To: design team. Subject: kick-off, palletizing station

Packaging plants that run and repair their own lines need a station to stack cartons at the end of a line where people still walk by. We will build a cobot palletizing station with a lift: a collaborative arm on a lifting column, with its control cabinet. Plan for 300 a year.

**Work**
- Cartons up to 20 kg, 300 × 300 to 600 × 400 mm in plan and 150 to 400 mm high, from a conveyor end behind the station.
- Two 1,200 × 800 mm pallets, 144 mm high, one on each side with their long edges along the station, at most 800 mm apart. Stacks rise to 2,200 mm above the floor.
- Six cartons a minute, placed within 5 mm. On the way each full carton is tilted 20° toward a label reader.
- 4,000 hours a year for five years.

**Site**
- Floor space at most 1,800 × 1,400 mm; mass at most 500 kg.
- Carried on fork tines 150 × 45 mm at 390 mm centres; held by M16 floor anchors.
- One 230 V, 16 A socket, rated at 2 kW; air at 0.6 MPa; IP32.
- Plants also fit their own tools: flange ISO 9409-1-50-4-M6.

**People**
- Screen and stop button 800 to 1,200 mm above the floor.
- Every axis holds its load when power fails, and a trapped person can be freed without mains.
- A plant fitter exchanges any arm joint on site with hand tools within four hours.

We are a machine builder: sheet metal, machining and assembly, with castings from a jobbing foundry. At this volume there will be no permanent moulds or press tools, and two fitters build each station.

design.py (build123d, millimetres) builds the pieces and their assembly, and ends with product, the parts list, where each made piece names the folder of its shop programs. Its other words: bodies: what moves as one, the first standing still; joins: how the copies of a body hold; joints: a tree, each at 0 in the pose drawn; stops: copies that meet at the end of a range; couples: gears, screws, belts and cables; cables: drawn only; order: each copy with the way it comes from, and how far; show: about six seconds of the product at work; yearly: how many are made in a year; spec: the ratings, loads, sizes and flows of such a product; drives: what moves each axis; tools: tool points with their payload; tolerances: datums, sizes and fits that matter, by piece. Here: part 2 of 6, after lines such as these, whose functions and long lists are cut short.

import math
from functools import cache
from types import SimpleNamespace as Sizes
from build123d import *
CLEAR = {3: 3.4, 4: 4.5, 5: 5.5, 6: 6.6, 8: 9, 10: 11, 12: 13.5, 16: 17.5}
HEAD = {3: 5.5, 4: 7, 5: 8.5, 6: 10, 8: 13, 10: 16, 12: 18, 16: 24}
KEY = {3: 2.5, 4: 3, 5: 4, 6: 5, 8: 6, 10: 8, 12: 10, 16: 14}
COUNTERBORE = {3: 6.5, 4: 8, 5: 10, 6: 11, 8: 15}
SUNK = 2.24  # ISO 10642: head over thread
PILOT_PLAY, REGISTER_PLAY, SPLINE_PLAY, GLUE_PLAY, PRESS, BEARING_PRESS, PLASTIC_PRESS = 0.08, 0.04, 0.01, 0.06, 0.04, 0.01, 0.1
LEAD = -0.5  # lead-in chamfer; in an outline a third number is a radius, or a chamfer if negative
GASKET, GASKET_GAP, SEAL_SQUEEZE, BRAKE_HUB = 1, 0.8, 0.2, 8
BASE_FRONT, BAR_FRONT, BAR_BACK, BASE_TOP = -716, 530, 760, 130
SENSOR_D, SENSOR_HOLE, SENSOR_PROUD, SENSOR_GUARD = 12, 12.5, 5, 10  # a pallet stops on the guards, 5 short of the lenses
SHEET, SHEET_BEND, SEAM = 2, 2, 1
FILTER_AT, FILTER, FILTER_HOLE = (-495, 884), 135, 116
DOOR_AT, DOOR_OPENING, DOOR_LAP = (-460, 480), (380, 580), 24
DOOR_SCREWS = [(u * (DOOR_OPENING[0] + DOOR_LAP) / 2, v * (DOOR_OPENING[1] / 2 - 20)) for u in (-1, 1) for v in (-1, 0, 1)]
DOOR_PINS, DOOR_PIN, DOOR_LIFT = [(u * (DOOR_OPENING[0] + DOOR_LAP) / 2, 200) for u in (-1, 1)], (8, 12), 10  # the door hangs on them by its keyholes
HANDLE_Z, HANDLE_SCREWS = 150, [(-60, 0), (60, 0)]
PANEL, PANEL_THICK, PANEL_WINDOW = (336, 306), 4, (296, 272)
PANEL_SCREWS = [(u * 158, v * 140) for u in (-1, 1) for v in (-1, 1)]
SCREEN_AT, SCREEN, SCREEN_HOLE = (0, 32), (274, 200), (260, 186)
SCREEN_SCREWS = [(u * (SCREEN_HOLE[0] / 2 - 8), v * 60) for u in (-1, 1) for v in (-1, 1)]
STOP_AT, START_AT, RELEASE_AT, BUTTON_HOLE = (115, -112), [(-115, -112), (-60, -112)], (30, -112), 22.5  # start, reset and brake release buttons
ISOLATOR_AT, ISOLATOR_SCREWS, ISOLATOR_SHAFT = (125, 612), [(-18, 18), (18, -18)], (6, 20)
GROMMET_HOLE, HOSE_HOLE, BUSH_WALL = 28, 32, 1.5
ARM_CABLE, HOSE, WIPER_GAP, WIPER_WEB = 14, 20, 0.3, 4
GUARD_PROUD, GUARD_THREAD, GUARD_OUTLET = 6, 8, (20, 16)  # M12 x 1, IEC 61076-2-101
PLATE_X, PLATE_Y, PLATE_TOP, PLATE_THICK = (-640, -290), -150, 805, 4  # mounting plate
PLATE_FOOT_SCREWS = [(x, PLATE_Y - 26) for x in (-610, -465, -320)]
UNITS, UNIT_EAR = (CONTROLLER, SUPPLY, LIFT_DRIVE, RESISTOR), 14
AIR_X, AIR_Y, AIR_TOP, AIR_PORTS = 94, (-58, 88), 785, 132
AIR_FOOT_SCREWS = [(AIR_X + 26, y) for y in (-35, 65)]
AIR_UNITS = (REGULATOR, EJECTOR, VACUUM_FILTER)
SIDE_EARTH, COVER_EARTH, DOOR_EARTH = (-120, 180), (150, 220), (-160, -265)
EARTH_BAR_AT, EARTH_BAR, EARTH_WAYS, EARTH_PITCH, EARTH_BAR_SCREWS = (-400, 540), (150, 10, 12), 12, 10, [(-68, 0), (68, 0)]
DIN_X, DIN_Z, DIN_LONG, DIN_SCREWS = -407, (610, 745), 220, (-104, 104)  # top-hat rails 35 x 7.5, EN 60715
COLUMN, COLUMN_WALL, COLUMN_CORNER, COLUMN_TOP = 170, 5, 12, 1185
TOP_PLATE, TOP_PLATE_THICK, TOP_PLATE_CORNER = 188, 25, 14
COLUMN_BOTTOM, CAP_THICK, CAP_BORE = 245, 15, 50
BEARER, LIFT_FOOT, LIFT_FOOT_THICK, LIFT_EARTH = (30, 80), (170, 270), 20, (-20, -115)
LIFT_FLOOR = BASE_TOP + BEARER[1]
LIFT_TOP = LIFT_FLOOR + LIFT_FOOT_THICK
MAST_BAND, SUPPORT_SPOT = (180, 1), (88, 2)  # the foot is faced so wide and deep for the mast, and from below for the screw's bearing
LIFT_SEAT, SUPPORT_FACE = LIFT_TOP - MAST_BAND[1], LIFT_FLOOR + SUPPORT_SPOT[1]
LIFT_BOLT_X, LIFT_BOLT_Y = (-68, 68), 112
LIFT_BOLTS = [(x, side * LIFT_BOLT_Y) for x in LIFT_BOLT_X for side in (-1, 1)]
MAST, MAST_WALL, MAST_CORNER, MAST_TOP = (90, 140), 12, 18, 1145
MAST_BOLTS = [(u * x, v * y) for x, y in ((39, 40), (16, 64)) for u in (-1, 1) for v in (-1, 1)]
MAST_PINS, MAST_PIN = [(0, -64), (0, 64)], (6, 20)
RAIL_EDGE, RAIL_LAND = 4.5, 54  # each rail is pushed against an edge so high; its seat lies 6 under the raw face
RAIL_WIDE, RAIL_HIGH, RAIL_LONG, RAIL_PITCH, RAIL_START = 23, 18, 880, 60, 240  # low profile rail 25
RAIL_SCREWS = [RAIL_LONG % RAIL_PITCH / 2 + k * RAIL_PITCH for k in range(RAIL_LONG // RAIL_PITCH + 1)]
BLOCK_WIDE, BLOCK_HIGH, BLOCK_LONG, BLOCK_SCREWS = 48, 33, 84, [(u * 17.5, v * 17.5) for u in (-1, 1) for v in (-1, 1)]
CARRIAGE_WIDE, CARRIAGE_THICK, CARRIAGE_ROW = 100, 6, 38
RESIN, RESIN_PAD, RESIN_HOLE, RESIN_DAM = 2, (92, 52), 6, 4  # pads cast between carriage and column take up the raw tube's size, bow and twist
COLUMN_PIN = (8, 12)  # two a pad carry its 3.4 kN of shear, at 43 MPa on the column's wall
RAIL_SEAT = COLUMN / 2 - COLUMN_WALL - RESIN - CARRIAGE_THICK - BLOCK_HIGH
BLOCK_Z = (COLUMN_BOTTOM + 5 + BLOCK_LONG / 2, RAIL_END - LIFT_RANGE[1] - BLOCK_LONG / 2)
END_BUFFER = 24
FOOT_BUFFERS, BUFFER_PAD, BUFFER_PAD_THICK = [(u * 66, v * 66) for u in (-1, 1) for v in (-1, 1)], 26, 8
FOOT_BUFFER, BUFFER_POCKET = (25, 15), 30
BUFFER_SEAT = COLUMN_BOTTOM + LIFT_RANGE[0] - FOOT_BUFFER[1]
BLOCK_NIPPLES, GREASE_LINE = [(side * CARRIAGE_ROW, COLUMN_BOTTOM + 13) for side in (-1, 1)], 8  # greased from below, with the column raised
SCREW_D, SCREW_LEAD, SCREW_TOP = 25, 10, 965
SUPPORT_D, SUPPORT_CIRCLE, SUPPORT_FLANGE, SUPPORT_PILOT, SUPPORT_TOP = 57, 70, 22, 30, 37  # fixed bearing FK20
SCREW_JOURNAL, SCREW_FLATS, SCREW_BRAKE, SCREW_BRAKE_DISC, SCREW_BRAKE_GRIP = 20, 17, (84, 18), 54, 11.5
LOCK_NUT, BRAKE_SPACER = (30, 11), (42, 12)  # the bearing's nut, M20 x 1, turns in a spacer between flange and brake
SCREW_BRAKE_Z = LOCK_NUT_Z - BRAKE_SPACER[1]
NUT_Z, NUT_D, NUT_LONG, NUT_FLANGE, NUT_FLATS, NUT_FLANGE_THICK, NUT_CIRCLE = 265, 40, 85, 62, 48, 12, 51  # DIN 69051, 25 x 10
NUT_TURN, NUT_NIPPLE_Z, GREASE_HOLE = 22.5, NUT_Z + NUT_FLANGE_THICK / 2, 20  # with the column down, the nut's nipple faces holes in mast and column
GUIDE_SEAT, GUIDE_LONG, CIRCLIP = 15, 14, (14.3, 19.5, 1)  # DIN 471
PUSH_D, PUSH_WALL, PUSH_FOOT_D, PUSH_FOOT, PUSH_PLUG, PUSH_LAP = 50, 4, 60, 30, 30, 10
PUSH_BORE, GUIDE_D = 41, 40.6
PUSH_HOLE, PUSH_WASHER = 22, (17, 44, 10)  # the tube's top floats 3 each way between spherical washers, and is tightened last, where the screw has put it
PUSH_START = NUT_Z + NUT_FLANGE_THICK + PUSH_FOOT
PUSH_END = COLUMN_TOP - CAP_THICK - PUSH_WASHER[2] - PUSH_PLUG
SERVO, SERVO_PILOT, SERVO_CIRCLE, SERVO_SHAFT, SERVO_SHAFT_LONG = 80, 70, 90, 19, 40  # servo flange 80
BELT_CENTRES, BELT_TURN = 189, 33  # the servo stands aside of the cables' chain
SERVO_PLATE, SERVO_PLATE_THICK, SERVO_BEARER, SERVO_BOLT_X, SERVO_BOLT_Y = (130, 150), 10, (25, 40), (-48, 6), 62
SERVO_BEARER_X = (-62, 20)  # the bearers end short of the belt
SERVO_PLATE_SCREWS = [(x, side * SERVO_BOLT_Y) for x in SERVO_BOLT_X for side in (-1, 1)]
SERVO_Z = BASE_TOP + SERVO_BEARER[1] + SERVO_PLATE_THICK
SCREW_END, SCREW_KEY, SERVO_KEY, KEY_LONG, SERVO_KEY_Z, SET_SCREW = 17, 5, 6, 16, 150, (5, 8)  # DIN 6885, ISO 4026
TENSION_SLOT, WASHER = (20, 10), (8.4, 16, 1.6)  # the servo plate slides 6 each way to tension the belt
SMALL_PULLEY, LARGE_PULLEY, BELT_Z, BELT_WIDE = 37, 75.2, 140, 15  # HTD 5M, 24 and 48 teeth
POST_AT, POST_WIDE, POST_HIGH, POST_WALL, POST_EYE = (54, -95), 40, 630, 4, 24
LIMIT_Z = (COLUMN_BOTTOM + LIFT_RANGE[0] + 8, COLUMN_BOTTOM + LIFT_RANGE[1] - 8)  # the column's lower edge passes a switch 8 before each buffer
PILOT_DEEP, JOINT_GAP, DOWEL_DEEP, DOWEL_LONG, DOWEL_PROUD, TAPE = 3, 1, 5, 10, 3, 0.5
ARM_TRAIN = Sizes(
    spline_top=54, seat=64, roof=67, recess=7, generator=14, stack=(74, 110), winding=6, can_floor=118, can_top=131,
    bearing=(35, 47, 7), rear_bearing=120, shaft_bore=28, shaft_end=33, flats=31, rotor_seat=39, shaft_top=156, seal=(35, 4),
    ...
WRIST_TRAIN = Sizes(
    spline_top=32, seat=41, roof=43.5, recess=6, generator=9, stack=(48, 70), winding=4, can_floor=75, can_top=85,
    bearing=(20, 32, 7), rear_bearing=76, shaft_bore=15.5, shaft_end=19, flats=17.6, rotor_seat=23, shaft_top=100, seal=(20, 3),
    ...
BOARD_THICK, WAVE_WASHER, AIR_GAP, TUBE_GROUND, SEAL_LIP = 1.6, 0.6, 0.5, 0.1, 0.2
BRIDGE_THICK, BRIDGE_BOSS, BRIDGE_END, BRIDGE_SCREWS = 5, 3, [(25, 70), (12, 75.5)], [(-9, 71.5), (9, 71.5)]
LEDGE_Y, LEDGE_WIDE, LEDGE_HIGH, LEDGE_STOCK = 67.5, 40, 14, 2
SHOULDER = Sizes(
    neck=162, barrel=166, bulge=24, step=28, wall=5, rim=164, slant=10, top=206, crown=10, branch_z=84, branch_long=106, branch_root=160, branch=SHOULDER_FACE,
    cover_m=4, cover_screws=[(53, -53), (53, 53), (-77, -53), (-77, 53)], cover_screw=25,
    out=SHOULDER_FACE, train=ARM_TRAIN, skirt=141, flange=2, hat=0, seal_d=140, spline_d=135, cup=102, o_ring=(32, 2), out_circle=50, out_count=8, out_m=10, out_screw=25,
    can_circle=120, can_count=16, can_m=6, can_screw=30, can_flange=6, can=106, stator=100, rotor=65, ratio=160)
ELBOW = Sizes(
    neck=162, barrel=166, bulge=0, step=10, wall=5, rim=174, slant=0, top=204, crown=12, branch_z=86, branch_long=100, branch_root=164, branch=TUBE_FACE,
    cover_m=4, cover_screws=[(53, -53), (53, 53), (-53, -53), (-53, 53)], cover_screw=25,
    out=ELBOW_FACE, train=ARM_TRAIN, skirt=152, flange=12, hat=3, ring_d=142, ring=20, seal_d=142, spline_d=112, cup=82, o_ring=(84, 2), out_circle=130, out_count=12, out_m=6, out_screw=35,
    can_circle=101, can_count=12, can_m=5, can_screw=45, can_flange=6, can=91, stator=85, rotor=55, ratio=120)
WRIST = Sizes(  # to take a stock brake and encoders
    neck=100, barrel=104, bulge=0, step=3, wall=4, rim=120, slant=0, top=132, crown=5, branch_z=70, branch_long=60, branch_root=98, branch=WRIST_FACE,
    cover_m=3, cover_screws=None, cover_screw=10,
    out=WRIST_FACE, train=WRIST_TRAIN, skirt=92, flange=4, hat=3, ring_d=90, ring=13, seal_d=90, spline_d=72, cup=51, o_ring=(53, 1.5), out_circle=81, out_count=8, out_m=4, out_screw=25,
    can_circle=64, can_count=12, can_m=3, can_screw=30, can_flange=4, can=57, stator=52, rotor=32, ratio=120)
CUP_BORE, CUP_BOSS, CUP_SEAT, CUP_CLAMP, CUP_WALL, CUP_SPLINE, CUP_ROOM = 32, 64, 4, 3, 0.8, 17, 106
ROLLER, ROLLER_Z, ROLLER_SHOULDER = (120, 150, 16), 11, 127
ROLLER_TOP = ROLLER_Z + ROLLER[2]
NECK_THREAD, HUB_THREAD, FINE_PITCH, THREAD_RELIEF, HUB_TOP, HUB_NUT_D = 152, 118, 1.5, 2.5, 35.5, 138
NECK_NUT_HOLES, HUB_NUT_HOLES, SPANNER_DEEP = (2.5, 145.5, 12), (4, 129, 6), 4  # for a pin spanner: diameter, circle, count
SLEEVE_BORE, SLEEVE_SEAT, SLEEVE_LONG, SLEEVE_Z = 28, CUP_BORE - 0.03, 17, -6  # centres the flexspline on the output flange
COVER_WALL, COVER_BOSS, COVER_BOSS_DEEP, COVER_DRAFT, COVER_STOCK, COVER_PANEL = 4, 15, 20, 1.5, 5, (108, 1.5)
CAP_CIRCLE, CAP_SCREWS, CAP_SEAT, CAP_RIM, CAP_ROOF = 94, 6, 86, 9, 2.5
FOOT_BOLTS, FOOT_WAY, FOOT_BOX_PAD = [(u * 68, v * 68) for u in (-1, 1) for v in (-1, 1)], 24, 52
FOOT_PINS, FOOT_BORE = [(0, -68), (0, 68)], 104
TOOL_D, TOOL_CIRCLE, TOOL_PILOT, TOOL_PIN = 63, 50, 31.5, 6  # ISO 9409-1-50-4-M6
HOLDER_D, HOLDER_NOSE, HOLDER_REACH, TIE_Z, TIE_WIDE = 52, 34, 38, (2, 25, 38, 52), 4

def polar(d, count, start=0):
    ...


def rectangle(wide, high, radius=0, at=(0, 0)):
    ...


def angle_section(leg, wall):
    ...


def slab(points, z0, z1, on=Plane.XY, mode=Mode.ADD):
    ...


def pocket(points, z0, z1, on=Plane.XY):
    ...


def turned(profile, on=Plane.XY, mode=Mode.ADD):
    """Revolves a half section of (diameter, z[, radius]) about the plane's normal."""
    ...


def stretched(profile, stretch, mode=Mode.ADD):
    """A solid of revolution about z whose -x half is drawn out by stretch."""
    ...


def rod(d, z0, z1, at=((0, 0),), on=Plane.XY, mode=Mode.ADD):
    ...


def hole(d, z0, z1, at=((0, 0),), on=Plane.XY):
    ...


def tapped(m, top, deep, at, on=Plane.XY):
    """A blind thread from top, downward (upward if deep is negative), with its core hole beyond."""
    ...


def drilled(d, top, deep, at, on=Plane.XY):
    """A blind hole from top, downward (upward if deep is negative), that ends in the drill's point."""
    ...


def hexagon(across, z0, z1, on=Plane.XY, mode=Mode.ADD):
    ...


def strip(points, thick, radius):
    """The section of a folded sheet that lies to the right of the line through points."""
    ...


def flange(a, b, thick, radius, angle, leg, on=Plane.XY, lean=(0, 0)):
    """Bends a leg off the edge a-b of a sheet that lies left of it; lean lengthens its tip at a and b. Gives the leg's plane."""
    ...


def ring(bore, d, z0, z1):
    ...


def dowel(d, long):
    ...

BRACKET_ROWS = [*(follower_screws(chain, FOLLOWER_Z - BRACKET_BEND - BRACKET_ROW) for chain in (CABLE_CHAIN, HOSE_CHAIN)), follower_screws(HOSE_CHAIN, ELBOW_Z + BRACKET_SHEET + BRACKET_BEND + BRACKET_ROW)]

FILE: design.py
def make_service_door():
    with BuildPart() as door:
        slab(rectangle(*(size + 2 * DOOR_LAP for size in DOOR_OPENING), 12), 0, SHEET)
        hole(CLEAR[4] + 0.5, 0, SHEET, DOOR_SCREWS)
        hole(CLEAR[4], 0, SHEET, [DOOR_EARTH, *((x, HANDLE_Z) for x, _ in HANDLE_SCREWS)])
        hole(DOOR_PIN[1] + 1, 0, SHEET, [(x, y - DOOR_LIFT) for x, y in DOOR_PINS])
        slot = DOOR_PIN[0] + 0.6
        for x, y in DOOR_PINS:
            pocket(rectangle(slot, DOOR_LIFT + slot, slot / 2, (x, y - DOOR_LIFT / 2)), 0, SHEET)
    return door.part


def make_door_pin():
    (neck, head), high = DOOR_PIN, SHEET + 0.5
    with BuildPart() as pin:
        turned([(0, -6), (4, -6, LEAD), (4, 0), (neck, 0), (neck, high), (head, high), (head, high + 2.5, LEAD), (0, high + 2.5)])
        hexagon(KEY[4], high, high + 2.5, mode=Mode.SUBTRACT)
    return pin.part


def make_door_handle():
    half = HANDLE_SCREWS[1][0] - 5
    with BuildPart() as handle:
        slab(strip([(half, 0), (half, 30), (-half, 30), (-half, 0)], 10, 6), -5, 5, Plane.XZ)
        hole(4, 0, 10, HANDLE_SCREWS)
    return handle.part


def make_cable_tie():
    """Drawn tight into the sheaths of both arm cables."""
    band = lambda by: rectangle(ARM_CABLE + 2 * by, 2 * ARM_CABLE + 2 * by, ARM_CABLE / 2 + by)
    with BuildPart() as tie:
        slab(band(0.7), 0, TIE_WIDE)
        slab(rectangle(7, 5, 1, (0, -ARM_CABLE - 2.5)), 0, TIE_WIDE)
        pocket(band(-0.5), 0, TIE_WIDE)
    return tie.part


def make_console_panel():
    with BuildPart() as panel:
        slab(rectangle(*PANEL, 8), 0, PANEL_THICK)
        pocket(rectangle(*SCREEN_HOLE, 2, SCREEN_AT), 0, PANEL_THICK)
        hole(BUTTON_HOLE, 0, PANEL_THICK, [STOP_AT, *START_AT, RELEASE_AT])
        hole(CLEAR[4] + 0.5, 0, PANEL_THICK, PANEL_SCREWS)
    return panel.part


def ear_holes(unit):
    wide, high, _ = unit.size
    return [(u * (wide / 2 - 12), v * (high + UNIT_EAR) / 2) for u in ((-1, 1) if wide > 100 else (0,)) for v in (-1, 1)]


def unit_screws(units):
    return [(unit.at[0] + u, unit.at[1] + v) for unit in units for u, v in ear_holes(unit)]


def din_screws():
    return [(DIN_X + u, z) for z in DIN_Z for u in DIN_SCREWS]


def standing_plate(ends, top, foot_holes, threads):
    """Drawn flat in width and height, with its foot and both edges folded up."""
    (x0, x1), foot = ends, BASE_TOP + PLATE_THICK + 4
    with BuildPart() as plate:
        slab([(x0, foot), (x1, foot), (x1, top), (x0, top)], 0, PLATE_THICK)
        flange((x0 + 4, foot), (x1 - 4, foot), PLATE_THICK, 4, 90, 32)
        flange((x1, foot + 4), (x1, top), PLATE_THICK, 4, 90, 20)
        flange((x0, top), (x0, foot + 4), PLATE_THICK, 4, 90, 20)
        hole(CLEAR[6], -BASE_TOP, -foot, foot_holes, Plane.XZ)
        hole(4, 0, PLATE_THICK, threads)
    return plate.part


def make_mounting_plate():
    """The units stand on its underside."""
    return standing_plate(PLATE_X, PLATE_TOP, [(x, PLATE_Y - y) for x, y in PLATE_FOOT_SCREWS], [*unit_screws(UNITS), *((EARTH_BAR_AT[0] + u, EARTH_BAR_AT[1]) for u, _ in EARTH_BAR_SCREWS), *din_screws()])


def make_air_plate():
    """The units stand between its edges."""
    return standing_plate(AIR_Y, AIR_TOP, [(y, x - AIR_X) for x, y in AIR_FOOT_SCREWS], unit_screws(AIR_UNITS))


def boxed_unit(unit, ribs=0):
    """A bought unit with two mounting ears, a terminal strip and cooling ribs."""
    wide, high, deep = unit.size
    with BuildPart() as box:
        slab(rectangle(wide, high + 2 * UNIT_EAR, 3), 0, 2)
        slab(rectangle(wide, high, 3), 2, deep - 8)
        slab(rectangle(0.7 * wide, 14, 1, (0, high / 2 - 14)), deep - 8, deep)
        for k in range(ribs):
            slab(rectangle(0.8 * wide, 4, at=(0, 12 + 12 * k - high / 2)), deep - 8, deep - 3)
        hole(CLEAR[4], 0, 2, ear_holes(unit))
    return box.part


def make_din_rail():
    with BuildPart() as rail:
        slab([(-17.5, 7.5), (-17.5, 6.5), (-13.5, 6.5), (-13.5, 0), (13.5, 0), (13.5, 6.5), (17.5, 6.5), (17.5, 7.5), (12.5, 7.5), (12.5, 1), (-12.5, 1), (-12.5, 7.5)], -DIN_LONG / 2, DIN_LONG / 2, Plane.YZ)
        hole(CLEAR[4], 0, 1, [(u, 0) for u in DIN_SCREWS])
    return rail.part


def din_module(module):
    """A bought module with two springy latches that catch behind the rail's lips."""
    wide, high, deep = module.size
    latch = [(15, 7.5), (15, 20), (17.5, 20), (17.5, 6.5), (16.8, 6.5), (16.8, 6), (17.7, 3), (18.9, 3), (18.9, 20), (21, 20), (21, 3)]
    half = [*latch, (high / 2, 3), (high / 2, 0.7 * deep), (high / 4, 0.7 * deep), (high / 4, deep)]
    with BuildPart() as body:
        slab(half + [(-y, z) for y, z in half[::-1]], -wide / 2, wide / 2, Plane.YZ)
    return body.part


def make_touch_screen():
    with BuildPart() as screen:
        slab(rectangle(*SCREEN, 6), 0, 3)
        pocket(rectangle(218, 136, 1), 2.5, 3)
        slab(rectangle(SCREEN_HOLE[0] - 1, SCREEN_HOLE[1] - 1, 3), -36, 0)
        hole(4, -36, -28, SCREEN_SCREWS)
    return screen.part


def make_screen_clamp():
    with BuildPart() as clamp:
        slab([(-8, -36), (-8, -39), (12, -39), (12, -PANEL_THICK), (9, -PANEL_THICK), (9, -36)], -10, 10, Plane.XZ)
        hole(CLEAR[4], -39, -36)
    return clamp.part


def panel_device(head):
    """A device for a 22 mm panel hole, IEC 60947-5-1; head is its outline above the panel."""
    with BuildPart() as device:
        turned([(0, -42), (20, -42), (20, -16), (22, -16), (22, 0), *head])
    return device.part


def make_stop_button():
    return panel_device([(30, 0), (30, 9), (22, 9), (22, 13), (40, 13), (40, 27, 5), (0, 28)])


def make_push_button():
    return panel_device([(29, 0), (29, 5, 1), (23, 5), (23, 4), (0, 4)])


def make_lamp_base():
    return panel_device([(44, 0), (44, 22), (0, 22)])


def make_lamp_dome():
    with BuildPart() as dome:
        turned([(0, 22), (42, 22), (42, 42, 19), (0, 42)])
    return dome.part


def make_isolator():
    with BuildPart() as switch:
        slab(rectangle(52, 60, 3), -62, -SHEET)
        hole(4, -SHEET, -14, ISOLATOR_SCREWS)
        hole(ISOLATOR_SHAFT[0] + 0.1, -ISOLATOR_SHAFT[1], -SHEET)
    return switch.part


def make_isolator_plate():
    with BuildPart() as plate:
        slab(rectangle(52, 52, 4), 0, 5)
        rod(12, -SHEET, 0)
        hole(ISOLATOR_SHAFT[0] + 0.1, -SHEET, 5)
        hole(CLEAR[4], 0, 5, ISOLATOR_SCREWS)
    return plate.part


def make_isolator_knob():  # its square shaft, and the cam that it turns, are drawn round
    with BuildPart() as knob:
        turned([(0, -ISOLATOR_SHAFT[1]), (ISOLATOR_SHAFT[0], -ISOLATOR_SHAFT[1], LEAD), (ISOLATOR_SHAFT[0], 5), (34, 5), (30, 24, 3), (0, 24)])
        slab([(-6, 20), (24, 20), (22, 42, 4), (-6, 42, 4)], -5, 5, Plane.YZ)
    return knob.part


def make_filter():
    body = FILTER_HOLE - 0.6
    with BuildPart() as louvre:
        slab(rectangle(FILTER, FILTER, 3), 0, 6)
        chamfer(louvre.edges().group_by(Axis.Z)[-1], 2)
        slab(rectangle(body, body, 2), -22, 0)
        pocket(rectangle(100, 96, at=(0, 3)), -22, 6)
        pocket(rectangle(3, 9, 1, (28, -58)), 3, 6)  # a screwdriver opens the grille here
        for k in range(10):
            y = -45 + 9.6 * k
            slab([(y + 1, 5.5), (y + 6, 5.5), (y + 9, 0.5), (y + 7, 0.5)], -51, 51, Plane.YZ)
        for side in (-1, 1):
            pocket(rectangle(4, 16, at=(side * (body / 2 - 2), 0)), -19, 0)
            arm = [(body / 2 - 1.2, -19), (body / 2, -19), (body / 2, -9), (body / 2 + 0.9, -SHEET - 0.5), (body / 2 + 0.9, -SHEET), (body / 2 - 1.2, -SHEET)]
            slab([(side * x, z) for x, z in arm], -6, 6, Plane.XZ)
    return louvre.part


def make_fan():
    with BuildPart() as fan:
        slab(rectangle(112, 112, 6), -47, -22)
        hole(106, -47, -22)
        rod(42, -47, -24)
        slab(rectangle(110, 5), -47, -44)
        slab(rectangle(5, 110), -47, -44)
        for k in range(7):
            slab([(-12, -41), (-10, -41), (12, -26), (10, -26)], 16, 50, Plane(Rot(0, 0, k * 360 / 7) * Plane.YZ.location))
    return fan.part


def grommet(wall, bore):
    with BuildPart() as rubber:
        turned([(bore, -wall - 2), (GROMMET_HOLE + 3, -wall - 2), (GROMMET_HOLE + 3, -wall), (GROMMET_HOLE, -wall), (GROMMET_HOLE, 0), (GROMMET_HOLE + 4, 0), (GROMMET_HOLE + 4, 5, 2), (bore, 5)])
    return rubber.part


def gland(m, long, across, high, bore):
    with BuildPart() as body:
        turned([(0, -long), (m, -long), (m, 0), (across - 1, 0), (across - 1, high, 3), (0, high)])
        hexagon(across, 0, 4)
        hole(bore, -long, high)
    return body.part


def make_mains_inlet():
    with BuildPart() as inlet:
        turned([(0, -18), (14, -18), (14, -10), (16, -10), (16, 0), (18, 0), (18, 14, 1), (14, 14), (14, 5), (0, 5)])
        hexagon(20, 0, 4)
        rod(1.5, 5, 12, polar(7, 3))
    return inlet.part


def make_guard_socket():
    with BuildPart() as socket_body:
        turned([(0, -18), (14, -18), (14, -10), (16, -10), (16, 0), (18, 0), (18, GUARD_PROUD, LEAD), (12, GUARD_PROUD), (12, GUARD_PROUD - GUARD_THREAD - 1), (0, GUARD_PROUD - GUARD_THREAD - 1)])
        slab(polar(23, 6), 0, 3)
        hole(12, 0, 3)
    return socket_body.part


def make_guard_plug():
    """An angled plug; its lead leaves along x."""
    reach, high = GUARD_OUTLET
    with BuildPart() as plug:
        turned([(0, -GUARD_THREAD), (12, -GUARD_THREAD, LEAD), (12, 0), (15, 0), (15, 8), (13, 8), (13, high + 7, 2), (0, high + 7)])
        rod(10, 0, reach, [(0, high)], Plane.YZ)
    return plug.part


def make_air_coupling():
    with BuildPart() as coupling:
        turned([(0, -22), (14, -22), (14, -10), (16, -10), (16, 0), (18, 0), (18, 30), (23, 30), (23, 54, 3), (0, 54)])
        hexagon(21, 0, 10)
        hole(10, -22, 54)
    return coupling.part


# ---------------------------------------------------------------- lift
def bearer(section, ends, d, holes):
    with BuildPart() as bar:
        slab(rectangle(*section, at=(0, section[1] / 2)), *ends, Plane.YZ)
        hole(d, 0, section[1], [(x, 0) for x in holes])
    return bar.part


def make_lift_bearer():
    return bearer(BEARER, (-LIFT_FOOT[0] / 2, LIFT_FOOT[0] / 2), CLEAR[12], LIFT_BOLT_X)


def make_servo_bearer():
    return bearer(SERVO_BEARER, SERVO_BEARER_X, CLEAR[8], SERVO_BOLT_X)


def make_lift_foot():
    """The mast's seat and dowel holes are cut in one set-up with the bore of the screw's bearing."""
    with BuildPart() as foot:
        slab(rectangle(*LIFT_FOOT, 10), 0, LIFT_FOOT_THICK)
        pocket(rectangle(LIFT_FOOT[0], MAST_BAND[0]), LIFT_SEAT - LIFT_FLOOR, LIFT_FOOT_THICK)
        hole(SUPPORT_D, 0, LIFT_FOOT_THICK)
        hole(SUPPORT_SPOT[0], 0, SUPPORT_SPOT[1])
        hole(CLEAR[12], 0, LIFT_FOOT_THICK, LIFT_BOLTS)
        hole(CLEAR[8], 0, LIFT_FOOT_THICK, MAST_BOLTS)
        hole(MAST_PIN[0], LIFT_SEAT - LIFT_FLOOR - MAST_PIN[1] / 2, LIFT_FOOT_THICK, MAST_PINS)
        hole(BUFFER_POCKET, BUFFER_SEAT - LIFT_FLOOR, LIFT_FOOT_THICK, FOOT_BUFFERS)
        hole(6, 0, LIFT_FOOT_THICK, polar(SUPPORT_CIRCLE, 4, 45) + FOOT_BUFFERS)
        tapped(4, LIFT_FOOT_THICK, 9, [LIFT_EARTH])
    return foot.part


SIDES = (Plane.YZ, Plane((0, 0, 0), (0, -1, 0), (-1, 0, 0)))  # the two faces that carry rails


def make_mast():
    """Its lower end is milled square with the rails' seats; it is bolted and dowelled to the foot, so no weld draws it."""
    with BuildPart() as mast:
        slab(rectangle(*MAST, MAST_CORNER), LIFT_SEAT, MAST_TOP)
        pocket(rectangle(MAST[0] - 2 * MAST_WALL, MAST[1] - 2 * MAST_WALL, MAST_CORNER - MAST_WALL), LIFT_SEAT, MAST_TOP)
        for side in SIDES:
            for left, right, floor in ((-RAIL_LAND / 2, RAIL_LAND / 2, RAIL_SEAT + RAIL_EDGE), (-RAIL_WIDE / 2, RAIL_WIDE / 2 + 3, RAIL_SEAT)):
                pocket([(left, LIFT_SEAT), (right, LIFT_SEAT), (right, MAST_TOP), (left, MAST_TOP)], floor, MAST[0], side)
            hole(6, MAST[0] / 2 - MAST_WALL, RAIL_SEAT, [(0, RAIL_START + z) for z in (*RAIL_SCREWS, RAIL_LONG + END_BUFFER / 2)], side)
        hole(GREASE_HOLE, -MAST[1], 0, [(0, NUT_NIPPLE_Z)], Plane.XZ)
        tapped(8, LIFT_SEAT, -20, MAST_BOLTS)
        hole(MAST_PIN[0], LIFT_SEAT, LIFT_SEAT + MAST_PIN[1] / 2 + 3, MAST_PINS)
    return mast.part


def make_mast_diamond_pin():
    """Its upper half is relieved toward the round dowel, so that it only sets the mast's turn."""
    d, long = MAST_PIN
    with BuildPart() as pin:
        add(dowel(d, long))
        for side in (-1, 1):
            pocket([(0, side * 0.4 * d), (0.7 * d, side * 0.05 * d), (0.7 * d, side * d), (-0.7 * d, side * d), (-0.7 * d, side * 0.05 * d)], long / 2, long)
    return pin.part


def rail_section(play=0):
    half = [(RAIL_WIDE / 2 + play, 0), (RAIL_WIDE / 2 + play, 5), (8.5 + play, 8), (8.5 + play, 11), (RAIL_WIDE / 2 + play, 14), (RAIL_WIDE / 2 + play, RAIL_HIGH + play)]
    return half + [(-x, z) for x, z in half[::-1]]


def make_rail():
    with BuildPart() as rail:
        slab(rail_section(), -RAIL_LONG, 0, Plane.XZ)
        hole(7, 0, RAIL_HIGH, [(0, y) for y in RAIL_SCREWS])
        hole(COUNTERBORE[6], RAIL_HIGH - 9, RAIL_HIGH, [(0, y) for y in RAIL_SCREWS])
    return rail.part


def make_guide_block():
    with BuildPart() as block:
        slab([(-BLOCK_WIDE / 2, 7), (BLOCK_WIDE / 2, 7), (BLOCK_WIDE / 2, BLOCK_HIGH, -1), (-BLOCK_WIDE / 2, BLOCK_HIGH, -1)], -BLOCK_LONG / 2, BLOCK_LONG / 2, Plane.XZ)
        pocket(rail_section(0.05), -BLOCK_LONG / 2, BLOCK_LONG / 2, Plane.XZ)
        hole(6, BLOCK_HIGH - 8, BLOCK_HIGH, BLOCK_SCREWS)
    return block.part


def block_screws():
    return [(u, z + v) for z in BLOCK_Z for u, v in BLOCK_SCREWS]


def column_screws(heights=BLOCK_Z):
    return [(math.copysign(CARRIAGE_ROW, u), z + v) for z in heights for u, v in BLOCK_SCREWS]


def column_pins(heights=BLOCK_Z):
    return [(side * CARRIAGE_ROW, z) for z in heights for side in (-1, 1)]


CARRIAGE_SPAN = (COLUMN_BOTTOM, BLOCK_Z[1] + 32)


def make_carriage():
    """Ties the two blocks of one rail together; its lower end lines up with the column's."""
    with BuildPart() as plate:
        slab(rectangle(CARRIAGE_WIDE, CARRIAGE_SPAN[1] - CARRIAGE_SPAN[0], at=(0, sum(CARRIAGE_SPAN) / 2)), 0, CARRIAGE_THICK)
        with Locations(*[Pos(u, z, CARRIAGE_THICK) for u, z in block_screws()]):
            CounterSinkHole(CLEAR[6] / 2, SUNK * 3, CARRIAGE_THICK, 90)
        hole(6, 0, CARRIAGE_THICK, column_screws() + BLOCK_NIPPLES)
        hole(COLUMN_PIN[0], 0, CARRIAGE_THICK, column_pins())
    return plate.part


def make_resin_pad():
    """Injected inside its dam, once the column is set true, until it shows at the pilot holes of both dowels.

    After the cure the screws are tightened, and the dowels' holes are reamed through column, pad and carriage together."""
    with BuildPart() as pad:
        slab(rectangle(*RESIN_PAD, 4), 0, RESIN)
        rod(RESIN_HOLE, RESIN, RESIN + COLUMN_WALL)
        hole(CLEAR[6], 0, RESIN, column_screws([0]))
        hole(COLUMN_PIN[0], 0, RESIN, column_pins([0]))
    return pad.part


def make_resin_dam():
    with BuildPart() as dam:
        slab(rectangle(*(size + 2 * RESIN_DAM for size in RESIN_PAD), 4 + RESIN_DAM), 0, RESIN)
        pocket(rectangle(*RESIN_PAD, 4), 0, RESIN)
    return dam.part


def nipple_head(z):
    """The half section of a grease nipple's head, DIN 71412, that begins at z."""
    return [(4.6, z), (4.6, z + 3), (6.5, z + 4.5), (4, z + 7.5), (0, z + 7.5)]


def make_nut_nipple():
    with BuildPart() as nipple:
        turned([(0, -5), (6, -5, LEAD), (6, 0), (4.6, 0), *nipple_head(3)[1:]])
        hexagon(7, 0, 3)
    return nipple.part


def make_block_nipple():
    """Hangs on the carriage by its stud, nipple downward, with the port for a block's grease line on top."""
    with BuildPart() as fitting:
        hexagon(11, -GREASE_LINE - 6, 0)
        rod(6, 0, 5)
        turned([(0, -10), (8, -10), (8, 7), *nipple_head(7)], Plane((0, 0, -GREASE_LINE), (1, 0, 0), (0, -1, 0)))
    return fitting.part


def make_end_buffer():
    with BuildPart() as buffer:
        slab(rectangle(RAIL_WIDE, END_BUFFER, 2), 0, 30)
        hole(CLEAR[6], 0, 30)
        hole(COUNTERBORE[6], RAIL_HIGH - 9, 30)
    return buffer.part


def make_foot_buffer():
    with BuildPart() as buffer:
        turned([(0, -12), (6, -12), (6, 0), (FOOT_BUFFER[0], 0), (*FOOT_BUFFER, 2), (0, FOOT_BUFFER[1])])
    return buffer.part

def make_column():
    top = COLUMN_TOP - CAP_THICK
    with BuildPart() as column:
        slab(rectangle(COLUMN, COLUMN, COLUMN_CORNER), COLUMN_BOTTOM, top)
        pocket(rectangle(COLUMN - 2 * COLUMN_WALL, COLUMN - 2 * COLUMN_WALL, COLUMN_CORNER - COLUMN_WALL), COLUMN_BOTTOM, top)
        for side in SIDES:  # these holes stay below the deck while the column is down
            with Locations(*[side.location * Pos(u, z, COLUMN / 2) for u, z in column_screws()]):
                CounterSinkHole(CLEAR[6] / 2, SUNK * 3, COLUMN_WALL, 90)
            hole(RESIN_HOLE, 0, COLUMN, [(0, z) for z in BLOCK_Z], side)
            hole(COLUMN_PIN[0], 0, COLUMN, column_pins(), side)
        for side, screws in BRACKET_ROWS:
            hole(5, -COLUMN_WALL, 0, screws, side)
        hole(GREASE_HOLE, -COLUMN, 0, [(0, NUT_NIPPLE_Z)], Plane.XZ)
    return column.part


def make_buffer_pad():
    """Lies in a corner of the column's lower end, over a buffer."""
    far = COLUMN / 2 - COLUMN_WALL
    near = far - BUFFER_PAD
    with BuildPart() as pad:
        slab([(near, near, 4), (far, near), (far, far, -5), (near, far)], 0, BUFFER_PAD_THICK)
    return pad.part


def make_column_cap():
    """Welded on the column's end, and dressed flush with its sides."""
    with BuildPart() as cap:
        slab(rectangle(COLUMN, COLUMN, COLUMN_CORNER), 0, CAP_THICK)
        hole(PUSH_HOLE, 0, CAP_THICK)
        hole(12, 0, CAP_THICK, FOOT_BOLTS)
    return cap.part


def make_top_plate():
    with BuildPart() as plate:
        slab(rectangle(TOP_PLATE, TOP_PLATE, TOP_PLATE_CORNER), 0, TOP_PLATE_THICK)
        chamfer(plate.edges().group_by(Axis.Z)[-1], 2)
        hole(CAP_BORE, 0, TOP_PLATE_THICK)
        hole(CLEAR[12], 0, TOP_PLATE_THICK, FOOT_BOLTS)
        hole(TOOL_PIN, TOP_PLATE_THICK - 10, TOP_PLATE_THICK, FOOT_PINS)
    return plate.part


def key_depth(wide):
    return wide / 2 + 0.5


def key_seat(shaft, wide, z):
    pocket(rectangle(wide, KEY_LONG, wide / 2, (0, z)), shaft / 2 - key_depth(wide), shaft, Plane.XZ)


def parallel_key(wide):
    with BuildPart() as key:
        slab(rectangle(wide, KEY_LONG, wide / 2), -key_depth(wide), wide - key_depth(wide), Plane.XZ)
    return key.part


def two_flats(across, z0, z1):
    for side in (-1, 1):
        pocket(rectangle(across, 2 * across, at=(side * across, 0)), z0, z1)


def brake_housing(shaft, d, disc, z0, z1):
    """The magnet, armature and cover of a spring-applied brake as one body, with the room for its disc."""
    bore = shaft + 8
    turned([(bore, z0), (d, z0), (d, z1), (bore, z1), (bore, z1 - 1.9), (disc + 2, z1 - 1.9), (disc + 2, z1 - 4.1), (bore, z1 - 4.1)])


def friction_disc(shaft, flats, disc, top):
    """It floats along two flats of its shaft; top is the end of its brake."""
    low, hub = top - 1 - BRAKE_HUB, shaft + 7
    with BuildPart() as rotor:
        turned([(shaft, low), (hub, low), (hub, top - 4), (disc, top - 4), (disc, top - 2), (hub, top - 2), (hub, top - 1), (shaft, top - 1)])
        for side in (-1, 1):
            slab(rectangle(2, 0.6 * shaft, at=(side * (flats / 2 + 1), 0)), low, top - 1)
    return rotor.part


def make_screw_brake():
    d, high = SCREW_BRAKE
    with BuildPart() as brake:
        brake_housing(SCREW_JOURNAL, d, SCREW_BRAKE_DISC, 0, high)
        hole(CLEAR[6], 0, high, polar(SUPPORT_CIRCLE, 4, 45))
        hole(COUNTERBORE[6], SCREW_BRAKE_GRIP, high, polar(SUPPORT_CIRCLE, 4, 45))
    return brake.part


def make_brake_spacer():
    bore, high = BRAKE_SPACER
    with BuildPart() as spacer:
        rod(SCREW_BRAKE[0], 0, high)
        hole(bore, 0, high)
        hole(CLEAR[6], 0, high, polar(SUPPORT_CIRCLE, 4, 45))
    return spacer.part


def make_ball_screw():  # its ball track is not drawn
    shoulder, groove = BELT_Z + BELT_WIDE + 3, SCREW_TOP + GUIDE_LONG
    with BuildPart() as screw:
        turned([(0, BELT_Z - 4), (SCREW_END, BELT_Z - 4, LEAD), (SCREW_END, shoulder), (SCREW_JOURNAL, shoulder), (SCREW_JOURNAL, SUPPORT_FACE + SUPPORT_TOP), (SCREW_D, SUPPORT_FACE + SUPPORT_TOP), (SCREW_D, SCREW_TOP), (GUIDE_SEAT, SCREW_TOP),
                (GUIDE_SEAT, groove), (CIRCLIP[0], groove), (CIRCLIP[0], groove + 1.1), (GUIDE_SEAT, groove + 1.1), (GUIDE_SEAT, groove + 4, -1), (0, groove + 4)])
        key_seat(SCREW_END, SCREW_KEY, BELT_Z + BELT_WIDE / 2)
        two_flats(SCREW_FLATS - GLUE_PLAY, shoulder, SCREW_BRAKE_Z - SCREW_BRAKE[1] + BRAKE_HUB + 2)
    return screw.part


NUT_SCREWS = [at for at in polar(NUT_CIRCLE, 8) if abs(at[1]) > 1]
NUT_PORT = Plane(Rot(0, 0, 90 - NUT_TURN) * Plane.YZ.location * Pos(0, NUT_FLANGE_THICK / 2, NUT_FLANGE / 2))


def make_ball_nut():
    with BuildPart() as nut:
        turned([(SCREW_D + 0.1, 0), (NUT_FLANGE, 0), (NUT_FLANGE, NUT_FLANGE_THICK), (NUT_D - PILOT_PLAY, NUT_FLANGE_THICK), (NUT_D - PILOT_PLAY, NUT_LONG, LEAD), (SCREW_D + 0.1, NUT_LONG)])
        slab(rectangle(NUT_FLATS, 2 * NUT_FLANGE), 0, NUT_LONG, mode=Mode.INTERSECT)
        hole(CLEAR[6], 0, NUT_FLANGE_THICK, NUT_SCREWS)
        hole(6, -7, 0, on=NUT_PORT)
    return nut.part


def make_screw_support():
    with BuildPart() as support:
        slab(rectangle(68, 68, -8), -SUPPORT_FLANGE, 0)
        rod(SUPPORT_D - PILOT_PLAY, 0, SUPPORT_PILOT)
        hole(30.1, -SUPPORT_FLANGE, SUPPORT_PILOT)
        hole(CLEAR[6], -SUPPORT_FLANGE, 0, polar(SUPPORT_CIRCLE, 4, 45))
    return support.part


SCREW_GUIDE_PROFILE = [(GUIDE_SEAT - PLASTIC_PRESS, 0, LEAD), (GUIDE_D, 0, -1), (GUIDE_D, GUIDE_LONG, -1), (GUIDE_SEAT - PLASTIC_PRESS, GUIDE_LONG, LEAD)]
PUSH_FOOT_PROFILE = [(PUSH_BORE, 0, LEAD), (PUSH_FOOT_D, 0, LEAD), (PUSH_FOOT_D, PUSH_FOOT + PUSH_LAP, -1), (PUSH_D + 0.3, PUSH_FOOT + PUSH_LAP, LEAD), (PUSH_D + 0.3, PUSH_FOOT), (PUSH_BORE, PUSH_FOOT)]
PUSH_PLUG_PROFILE = [(0, -PUSH_LAP), (PUSH_D - 2 * PUSH_WALL - 0.4, -PUSH_LAP, -1), (PUSH_D - 2 * PUSH_WALL - 0.4, 0), (PUSH_D, 0), (PUSH_D, PUSH_PLUG, -1), (0, PUSH_PLUG)]


def make_screw_guide():
    with BuildPart() as guide:
        turned(SCREW_GUIDE_PROFILE)
    return guide.part


def make_circlip():
    bore, d, thick = CIRCLIP
    with BuildPart() as clip:
        rod(d, 0, thick)
        slab(rectangle(5, 9, 1.5, (d / 2, 0)), 0, thick)
        hole(bore, 0, thick)
        pocket(rectangle(d, 2, at=(d / 2, 0)), 0, thick)
        hole(1.7, 0, thick, [(d / 2, side * 2.7) for side in (-1, 1)])
    return clip.part


def make_push_tube():
    return ring(PUSH_D - 2 * PUSH_WALL, PUSH_D, 0, PUSH_END - PUSH_START)


def make_push_tube_foot():
    with BuildPart() as foot:
        turned(PUSH_FOOT_PROFILE)
        tapped(6, 0, -11, NUT_SCREWS)
    return foot.part


def make_push_tube_plug():
    with BuildPart() as plug:
        turned(PUSH_PLUG_PROFILE)
        hole(16, -PUSH_LAP, PUSH_PLUG)
    return plug.part


def make_servo_plate():
    with BuildPart() as plate:
        slab(rectangle(*SERVO_PLATE, 8), 0, SERVO_PLATE_THICK)
        hole(SERVO_PILOT + 0.5, 0, SERVO_PLATE_THICK)
        hole(5, 0, SERVO_PLATE_THICK, polar(SERVO_CIRCLE, 4, 45))
        for at in SERVO_PLATE_SCREWS:
            pocket(rectangle(*TENSION_SLOT, TENSION_SLOT[1] / 2, at), 0, SERVO_PLATE_THICK)
    return plate.part


def make_servo():
    with BuildPart() as servo:
        slab(rectangle(SERVO, SERVO, 6), 0, 8)
        slab(rectangle(SERVO, SERVO, -25), 8, 135)
        rod(70, 135, 165)
        rod(SERVO_PILOT, -3, 0)
        slab(rectangle(22, 26, 2, (-SERVO / 2 - 8, 0)), 100, 128)
        hole(SERVO_SHAFT + 0.1, -3, 120)
        hole(6, 0, 8, polar(SERVO_CIRCLE, 4, 45))
    return servo.part


def make_servo_shaft():
    with BuildPart() as shaft:
        turned([(0, -SERVO_SHAFT_LONG), (SERVO_SHAFT, -SERVO_SHAFT_LONG, LEAD), (SERVO_SHAFT, 119), (0, 119)])
        key_seat(SERVO_SHAFT, SERVO_KEY, SERVO_KEY_Z - SERVO_Z)
    return shaft.part


def pulley(d, shaft, key, rim):  # the teeth of pulleys and belt are not drawn
    bore = shaft + 0.02
    with BuildPart() as wheel:
        turned([(bore, -3), (d + rim, -3), (d + rim, -1), (d, -1), (d, BELT_WIDE + 1), (d + rim, BELT_WIDE + 1), (d + rim, BELT_WIDE + 3), (bore, BELT_WIDE + 3)])
        pocket(rectangle(key, 2 * (key - key_depth(key) + 0.3), at=(0, -shaft / 2)), -3, BELT_WIDE + 3)
        hole(SET_SCREW[0], 0, d, [(0, BELT_WIDE / 2)], Plane.YZ)
    return wheel.part


def make_belt():
    with BuildPart() as belt:
        for thick, mode in ((2, Mode.ADD), (0, Mode.SUBTRACT)):
            small, large = SMALL_PULLEY / 2 + thick, LARGE_PULLEY / 2 + thick
            lean = math.asin((large - small) / BELT_CENTRES)
            with BuildSketch():
                with BuildLine():
                    a = ThreePointArc((-large * math.sin(lean), -large * math.cos(lean)), (large, 0), (-large * math.sin(lean), large * math.cos(lean)))
                    b = ThreePointArc((-BELT_CENTRES - small * math.sin(lean), small * math.cos(lean)), (-BELT_CENTRES - small, 0), (-BELT_CENTRES - small * math.sin(lean), -small * math.cos(lean)))
                    Line(a @ 1, b @ 0)
                    Line(b @ 1, a @ 0)
                make_face()
            extrude(amount=BELT_WIDE, mode=mode)
    return belt.part


def make_switch_post():
    with BuildPart() as post:
        slab(angle_section(POST_WIDE, POST_WALL), 0, POST_HIGH)
        hole(SENSOR_HOLE, -POST_WALL, 0, [(POST_EYE, z - LIFT_TOP) for z in LIMIT_Z], Plane.XZ)
    return post.part


# ---------------------------------------------------------------- arm: housings and covers
def bolts(face):
    return polar(face.circle, face.count)


def can_screws(j):
    return polar(j.can_circle, j.can_count, 180 / j.can_count)


def output_screws(j):
    return polar(j.out_circle, j.out_count)


def dowel_at(face):
    return polar(face.pin_circle, 1) if face.socket else polar(face.circle, 1, 180 / face.count)


def radial_places(face, d):
    """Where a socket's screws pass the diameter d, with z outward."""
    return [Rot(0, 0, 360 * (k + 0.5) / face.count) * Plane.YZ.location * Pos(0, -face.row, d / 2) for k in range(face.count)]


def branch_plane(z, long):
    return Plane((long, 0, z), (0, 0, -1), (1, 0, 0))


def seam_plane(j):
    return Plane(Pos(0, 0, j.rim) * Rot(0, -j.slant, 0))


def seam_height(j, x):
    return j.rim + x * math.tan(math.radians(j.slant))


def cover_screws(j):
    return j.cover_screws or polar(CAP_CIRCLE, CAP_SCREWS, 30)


def sunk_d(face):
    """The diameter at which the flat heads of a socket's screws lie wholly under the tape."""
    return face.d - 2 * TAPE - face.m / 10


def socket(face, on=Plane.XY):
    """The bore that a spigot goes into, with its dowel hole, its countersunk holes and the rebate for their tape."""
    rebate = face.d - 2 * TAPE
    turned([(0, 0), (face.socket + 1, 0), (face.socket, -0.5), (face.socket, -face.deep), (0, -face.deep)], on, Mode.SUBTRACT)
    turned([(rebate, 0), (face.d + 2, 0), (face.d + 2, -face.tape), (rebate, -face.tape)], on, Mode.SUBTRACT)
    drilled(face.dowel + 0.1, -face.deep, DOWEL_PROUD + 1.5, dowel_at(face), on)
    with Locations(*[on.location * place for place in radial_places(face, sunk_d(face))]):
        CounterSinkHole(CLEAR[face.m] / 2, SUNK * face.m / 2, (face.d - face.socket) / 2, 90)


def spigot_holes(face):
    """The threads for a socket's screws, and the dowel's seat in the spigot's end."""
    for place in radial_places(face, face.socket):
        tapped(face.m, 0, 2 * face.m + 0.5, [(0, 0)], Plane(place))
    hole(face.dowel, -face.deep, DOWEL_LONG - DOWEL_PROUD - face.deep, dowel_at(face))


def mating_face(face, on):
    """The end of a link: a socket, or the pilot bore, bolt circle and dowel hole of a flange."""
    turned([(0, 0), (face.pilot + 1, 0), (face.pilot, -0.5), (face.pilot, -face.thick - 1), (0, -face.thick - 1)], on, Mode.SUBTRACT)
    if face.socket:
        return socket(face, on)
    hole(face.m, 0, -face.thick - 1, bolts(face), on)
    hole(face.dowel, 0, -DOWEL_DEEP - 2, dowel_at(face), on)


def skirt_profile(j):
    """The neck's bore from its mouth; round a cup-type gear it has the ring nut's thread and the crossed roller bearing's seat."""
    if j.hat:
        return [(j.skirt + 1, JOINT_GAP), (j.skirt, JOINT_GAP + 0.5)]
    seat = ROLLER_Z - 0.5
    relief = seat - THREAD_RELIEF
    return [(NECK_THREAD + 1, JOINT_GAP), (NECK_THREAD, JOINT_GAP + 0.5), (NECK_THREAD, relief), (NECK_THREAD + 0.4, relief), (NECK_THREAD + 0.4, seat), (ROLLER[1], seat, -0.2), (ROLLER[1], ROLLER_TOP), (j.skirt, ROLLER_TOP)]


def web_profiles(j):
    """The turned rooms below and above the web that carries reducer, bearing and motor."""
    t = j.train
    lip, seat, floor = t.bearing[1] - 4, t.bearing[1], t.spline_top - t.recess
    below = [*skirt_profile(j), (j.skirt, floor), (j.spline_d, floor, LEAD), (j.spline_d, t.spline_top), (lip, t.spline_top), (lip, t.seat - t.bearing[2])]
    above = [(can_flange_d(j) + 1, t.roof), (can_flange_d(j), t.roof - 0.5), (can_flange_d(j), t.seat), (seat, t.seat, LEAD), (seat, t.seat - t.bearing[2])]
    return below, above


def can_flange_d(j):
    return j.can_circle + HEAD[j.can_m] + 3


def housing_skin(j, start, end, branch_long):
    """The cast outside: neck, barrel and branch."""
    rod(j.neck, start, j.step + 14)
    stretched([(0, j.step), (j.neck - 2 - 2 * j.bulge, j.step), (j.barrel, j.step + (10 if j.bulge else 5), 6), (j.barrel, end), (0, end)], j.bulge)
    turned([(0, branch_long - j.branch_long), (j.branch.d, branch_long - j.branch_long), *branch_taper(j, 0)], branch_plane(j.branch_z, j.branch_long))


def branch_taper(j, wall):
    """The branch's outline from behind its face to the joint's axis."""
    knee = [(j.branch.d - 2 * wall, -j.branch.thick - wall)] if j.branch_root > j.branch.d else []
    return [*knee, (j.branch_root - 2 * wall, -j.branch_long), (0, -j.branch_long)]


def housing_room(j, stock=0):
    """The cored inside, less stock on the faces that are machined."""
    t, inner = j.train, j.barrel - 2 * j.wall
    roof, end = t.roof, j.top + 20
    with BuildPart(mode=Mode.PRIVATE) as room:
        if j.cover_screws:
            stretched([(0, roof), (inner, roof, 4), (inner, end), (0, end)], j.bulge)
        else:
            turned([(0, roof), (inner, roof, 4), (inner, j.rim - CAP_RIM - (inner - CAP_SEAT) / 2), (CAP_SEAT - 2 * stock, j.rim - CAP_RIM + stock), (CAP_SEAT - 2 * stock, end), (0, end)])
        turned([(0, -j.branch.thick), (j.branch.d - 2 * j.wall, -j.branch.thick), *branch_taper(j, j.wall)], branch_plane(j.branch_z, j.branch_long))
        hole(j.neck - 1, 0, roof)
        if j.branch_long - j.branch.thick < j.neck / 2:
            pocket(rectangle(j.neck, j.neck / 2, at=(j.neck / 2, 0)), 0, roof)
        if j.bulge > 4 * j.wall:
            with BuildPart(mode=Mode.PRIVATE) as crescent:
                stretched([(0, j.step + 16), (inner, j.step + 16, 4), (inner, roof + 6), (0, roof + 6)], j.bulge)
                hole(j.neck + 2, 0, roof)
                pocket(rectangle(j.barrel, j.barrel, at=(j.barrel / 2 - 70, 0)), 0, roof)
            add(crescent.part)
        for x, y in j.cover_screws or ():
            low = seam_height(j, x) - COVER_BOSS_DEEP
            turned([(0, low - 6), (COVER_BOSS / 2, low - 6), (COVER_BOSS, low), (COVER_BOSS, end), (0, end)], Plane((x, y, 0)), Mode.SUBTRACT)
        if t is ARM_TRAIN:
            pocket(rectangle(LEDGE_WIDE, j.barrel - 2 * LEDGE_Y, 4, (0, j.barrel / 2)), levels(t).bridge - LEDGE_HIGH, levels(t).bridge + LEDGE_STOCK)
    return room.part


def joint_housing(j):
    t = j.train
    below, above = web_profiles(j)
    with BuildPart() as housing:
        housing_skin(j, JOINT_GAP, j.top, j.branch_long)
        split(bisect_by=seam_plane(j), keep=Keep.BOTTOM)
        add(housing_room(j), mode=Mode.SUBTRACT)
        turned([(0, JOINT_GAP), *below, *above[::-1], (0, t.roof)], mode=Mode.SUBTRACT)
        hole(CLEAR[j.can_m], t.spline_top, t.seat, can_screws(j))
        mating_face(j.branch, branch_plane(j.branch_z, j.branch_long))
        if t is ARM_TRAIN:
            pocket(bridge_outline(1), levels(t).bridge, levels(t).bridge + LEDGE_STOCK)
            tapped(4, levels(t).bridge, 8.5, BRIDGE_SCREWS)
        for x, y in cover_screws(j):
            tapped(j.cover_m, seam_height(j, x) + 1, 3 * j.cover_m - 1, [(x, y)])
    return housing.part


def make_shoulder_housing():
    return joint_housing(SHOULDER)


def make_elbow_housing():
    return joint_housing(ELBOW)


def make_wrist_housing():
    return joint_housing(WRIST)


def cover_screw_seat(j, x):
    """Heads sit in the cover so high that one length of screw reaches the thread."""
    return seam_height(j, x) + j.cover_screw - 2 * j.cover_m + 1


def cover_foot(j):
    """The height of a cast cover's lower end before it is cut to the seam."""
    return seam_height(j, -j.barrel / 2 - j.bulge) - COVER_STOCK


def drafted(j, d, z):
    """A point at height z on the cover's cone that has the diameter d at the seam."""
    return d + 2 * math.tan(math.radians(COVER_DRAFT)) * (j.rim - z), z


def cover_skin(j):
    stretched([(0, cover_foot(j)), drafted(j, j.barrel, cover_foot(j)), (*drafted(j, j.barrel, j.top - 2), j.crown), (j.barrel - 50, j.top), (0, j.top)], j.bulge)
    d, deep = COVER_PANEL
    turned([(0, j.top - deep), (d - 2 * deep, j.top - deep), (d, j.top), (0, j.top)], Plane((-j.bulge / 2, 0, 0)), Mode.SUBTRACT)


def cover_room(j):
    low, roof, inner = cover_foot(j), j.top - COVER_WALL - 2, j.barrel - 2 * j.wall
    with BuildPart(mode=Mode.PRIVATE) as room:
        stretched([(0, low), drafted(j, inner, low), (*drafted(j, inner, roof), j.crown - COVER_WALL), (0, roof)], j.bulge)
        for x, y in j.cover_screws:
            turned([(0, low), (COVER_BOSS - 2, low), (COVER_BOSS, j.top), (0, j.top)], Plane((x, y, 0)), Mode.SUBTRACT)
    return room.part


def joint_cover(j):
    with BuildPart() as cover:
        cover_skin(j)
        add(cover_room(j), mode=Mode.SUBTRACT)
        split(bisect_by=seam_plane(j).offset(GASKET_GAP), keep=Keep.TOP)
        hole(CLEAR[j.cover_m], j.branch_z, j.top, j.cover_screws)
        for x, y in j.cover_screws:
            hole(COUNTERBORE[j.cover_m], cover_screw_seat(j, x), j.top, [(x, y)])
    return cover.part


def make_shoulder_cover():
    return joint_cover(SHOULDER)


def make_elbow_cover():
    return joint_cover(ELBOW)


def wrist_cover_profile(j=WRIST):
    face, spigot = j.rim + GASKET_GAP, CAP_SEAT - 0.2
    return [(0, j.top - CAP_ROOF), (spigot - 5, j.top - CAP_ROOF), (spigot - 5, j.rim - 2), (spigot, j.rim - 2, LEAD), (spigot, face), (j.barrel, face), (j.barrel, j.top - j.crown), (j.barrel - 20, j.top), (0, j.top)]


def make_wrist_cover(j=WRIST):
    with BuildPart() as cap:
        turned(wrist_cover_profile())
        hole(CLEAR[j.cover_m], j.rim, j.top, cover_screws(j))
        hole(COUNTERBORE[j.cover_m], cover_screw_seat(j, 0), j.top, cover_screws(j))
    return cap.part


def cover_gasket(j):
    """Drawn flat, in the seam's plane."""
    longer = 1 / math.cos(math.radians(j.slant))
    long, middle = (j.barrel + j.bulge) * longer, (-j.bulge / 2 * longer, 0)
    band = j.wall if j.cover_screws else (j.barrel - CAP_SEAT) / 2
    screws = [(x * longer, y) for x, y in cover_screws(j)]
    with BuildPart() as gasket:
        slab(rectangle(long - 1, j.barrel - 1, (j.barrel - 1) / 2, middle), 0, GASKET)
        pocket(rectangle(long - 2 * band, j.barrel - 2 * band, j.barrel / 2 - band, middle), 0, GASKET)
        if j.cover_screws:
            rod(COVER_BOSS - 3, 0, GASKET, screws)
        hole(j.cover_m + 1, 0, GASKET, screws)
    return gasket.part


def make_shoulder_gasket():
    return cover_gasket(SHOULDER)


def make_elbow_gasket():
    return cover_gasket(ELBOW)


def make_wrist_gasket():
    return cover_gasket(WRIST)


# ---------------------------------------------------------------- arm: drive trains
def ground_tube(t):
    return t.tube[0] - TUBE_GROUND


def output_flange_profile(j):
    tube, start, spigot = ground_tube(j.train) + GLUE_PLAY / 2, j.train.tube_start, j.out.socket - REGISTER_PLAY
    groove, floor = j.o_ring[0] + 2.4 * j.o_ring[1], o_ring_face(j) - 0.75 * j.o_ring[1]
    end, gland = [(tube, start, LEAD), (spigot, start, LEAD)], [(groove, o_ring_face(j)), (groove, floor)]
    if j.hat:
        return [*end, (spigot, JOINT_GAP), (j.ring_d, JOINT_GAP), (j.ring_d, j.flange, LEAD), (hat_register(j), j.flange, -0.3), (hat_register(j), o_ring_face(j)), *gland, (tube, floor, LEAD)]
    journal, neck, relief = ROLLER[0] + BEARING_PRESS, HUB_THREAD - 1.5 * FINE_PITCH, ROLLER_TOP - 0.5
    return [*end, (spigot, ROLLER_Z - 2, LEAD), (ROLLER_SHOULDER, ROLLER_Z - 2), (ROLLER_SHOULDER, ROLLER_Z), (journal, ROLLER_Z), (journal, relief, LEAD), (neck, relief), (neck, relief + THREAD_RELIEF),
            (HUB_THREAD, relief + THREAD_RELIEF), (HUB_THREAD, HUB_TOP, -1), (CUP_ROOM, HUB_TOP, LEAD), (CUP_ROOM, j.flange, 1), *gland, (SLEEVE_SEAT, floor, -0.3), (SLEEVE_SEAT, SLEEVE_Z), (tube, SLEEVE_Z, LEAD)]


def hat_register(j):
    return j.out_circle - j.out_m - 8


def o_ring_face(j):
    return j.flange - 1 if j.hat else j.flange


def output_flange(j):
    with BuildPart() as plate:
        turned(output_flange_profile(j))
        if j.flange + j.out.deep > 3 * j.out_m:
            tapped(j.out_m, j.flange, 2 * j.out_m + 2, output_screws(j))
        else:
            hole(j.out_m, -j.out.deep, j.flange, output_screws(j))
        spigot_holes(j.out)
    return plate.part


NECK_NUT_PROFILE = [(SHOULDER.skirt, JOINT_GAP + 0.5, -0.3), (NECK_THREAD, JOINT_GAP + 0.5, LEAD), (NECK_THREAD, ROLLER_Z - 2, -1), (ROLLER[1] - 1, ROLLER_Z - 2), (ROLLER[1] - 1, ROLLER_Z, -0.3), (SHOULDER.skirt, ROLLER_Z, -0.3)]
HUB_NUT_PROFILE = [(HUB_THREAD, ROLLER_TOP), (ROLLER_SHOULDER, ROLLER_TOP, -0.3), (ROLLER_SHOULDER, ROLLER_TOP + 1), (HUB_NUT_D, ROLLER_TOP + 1, LEAD), (HUB_NUT_D, HUB_TOP, LEAD), (HUB_THREAD, HUB_TOP)]


def make_shoulder_neck_nut():
    """Clamps the crossed roller bearing's outer ring in the housing; set with thread lock."""
    (d, *circle), face = NECK_NUT_HOLES, NECK_NUT_PROFILE[0][1]
    with BuildPart() as nut:
        turned(NECK_NUT_PROFILE)
        drilled(d, face, -SPANNER_DEEP, polar(*circle))
    return nut.part


def make_shoulder_hub_nut():
    """Clamps the crossed roller bearing's inner ring on the output flange; set with thread lock."""
    d, *circle = HUB_NUT_HOLES
    with BuildPart() as nut:
        turned(HUB_NUT_PROFILE)
        drilled(d, HUB_TOP, SPANNER_DEEP, polar(*circle))
    return nut.part


def make_shoulder_output_flange():
    return output_flange(SHOULDER)


def make_elbow_output_flange():
    return output_flange(ELBOW)


def make_wrist_output_flange():
    return output_flange(WRIST)


def wire_tube(t):
    """Ground from drawn tube: a lip seal runs on it, and the output encoder's ring slides over its end."""
    d, bore, top = ground_tube(t), t.tube[0] - 2 * t.tube[1], levels(t).tube_top
    with BuildPart() as tube:
        turned([(bore, t.tube_start, -0.3), (d, t.tube_start, -0.3), (d, top, -0.3), (bore, top, -0.3)])
    return tube.part


def make_arm_wire_tube():
    return wire_tube(ARM_TRAIN)


def make_wrist_wire_tube():
    return wire_tube(WRIST_TRAIN)


def wire_bush(t):
    """Pressed into each end of the wire tube, so that the wires meet only its rounded mouth."""
    (bore, long, proud), seat, rim = t.bush, t.tube[0] - 2 * t.tube[1], ground_tube(t) - 0.1
    with BuildPart() as bush:
        turned([(bore, -long, 0.4), (seat, -long, -0.3), (seat, 0), (rim, 0), (rim, proud, 0.3), (bore, proud, (rim - bore) / 2 - 0.4)])
    return bush.part


def o_ring(j):
    with BuildPart() as seal:
        Torus(sum(j.o_ring) / 2, j.o_ring[1] / 2)
    return seal.part


def gap_seal(j):
    with BuildPart() as seal:
        d, thick = j.out.d - 2 * TAPE, JOINT_GAP + SEAL_SQUEEZE
        turned([(j.seal_d + 1, 0), (d, 0), (d, thick), (j.seal_d + 1, thick)])
    return seal.part


def socket_tape(face):
    return ring(face.d - 2 * TAPE, face.d, -face.tape, 0)


def ring_top(j):
    """Where the output screws' heads bear."""
    return j.flange + (j.hat + j.ring if j.hat else CUP_SEAT + CUP_CLAMP)
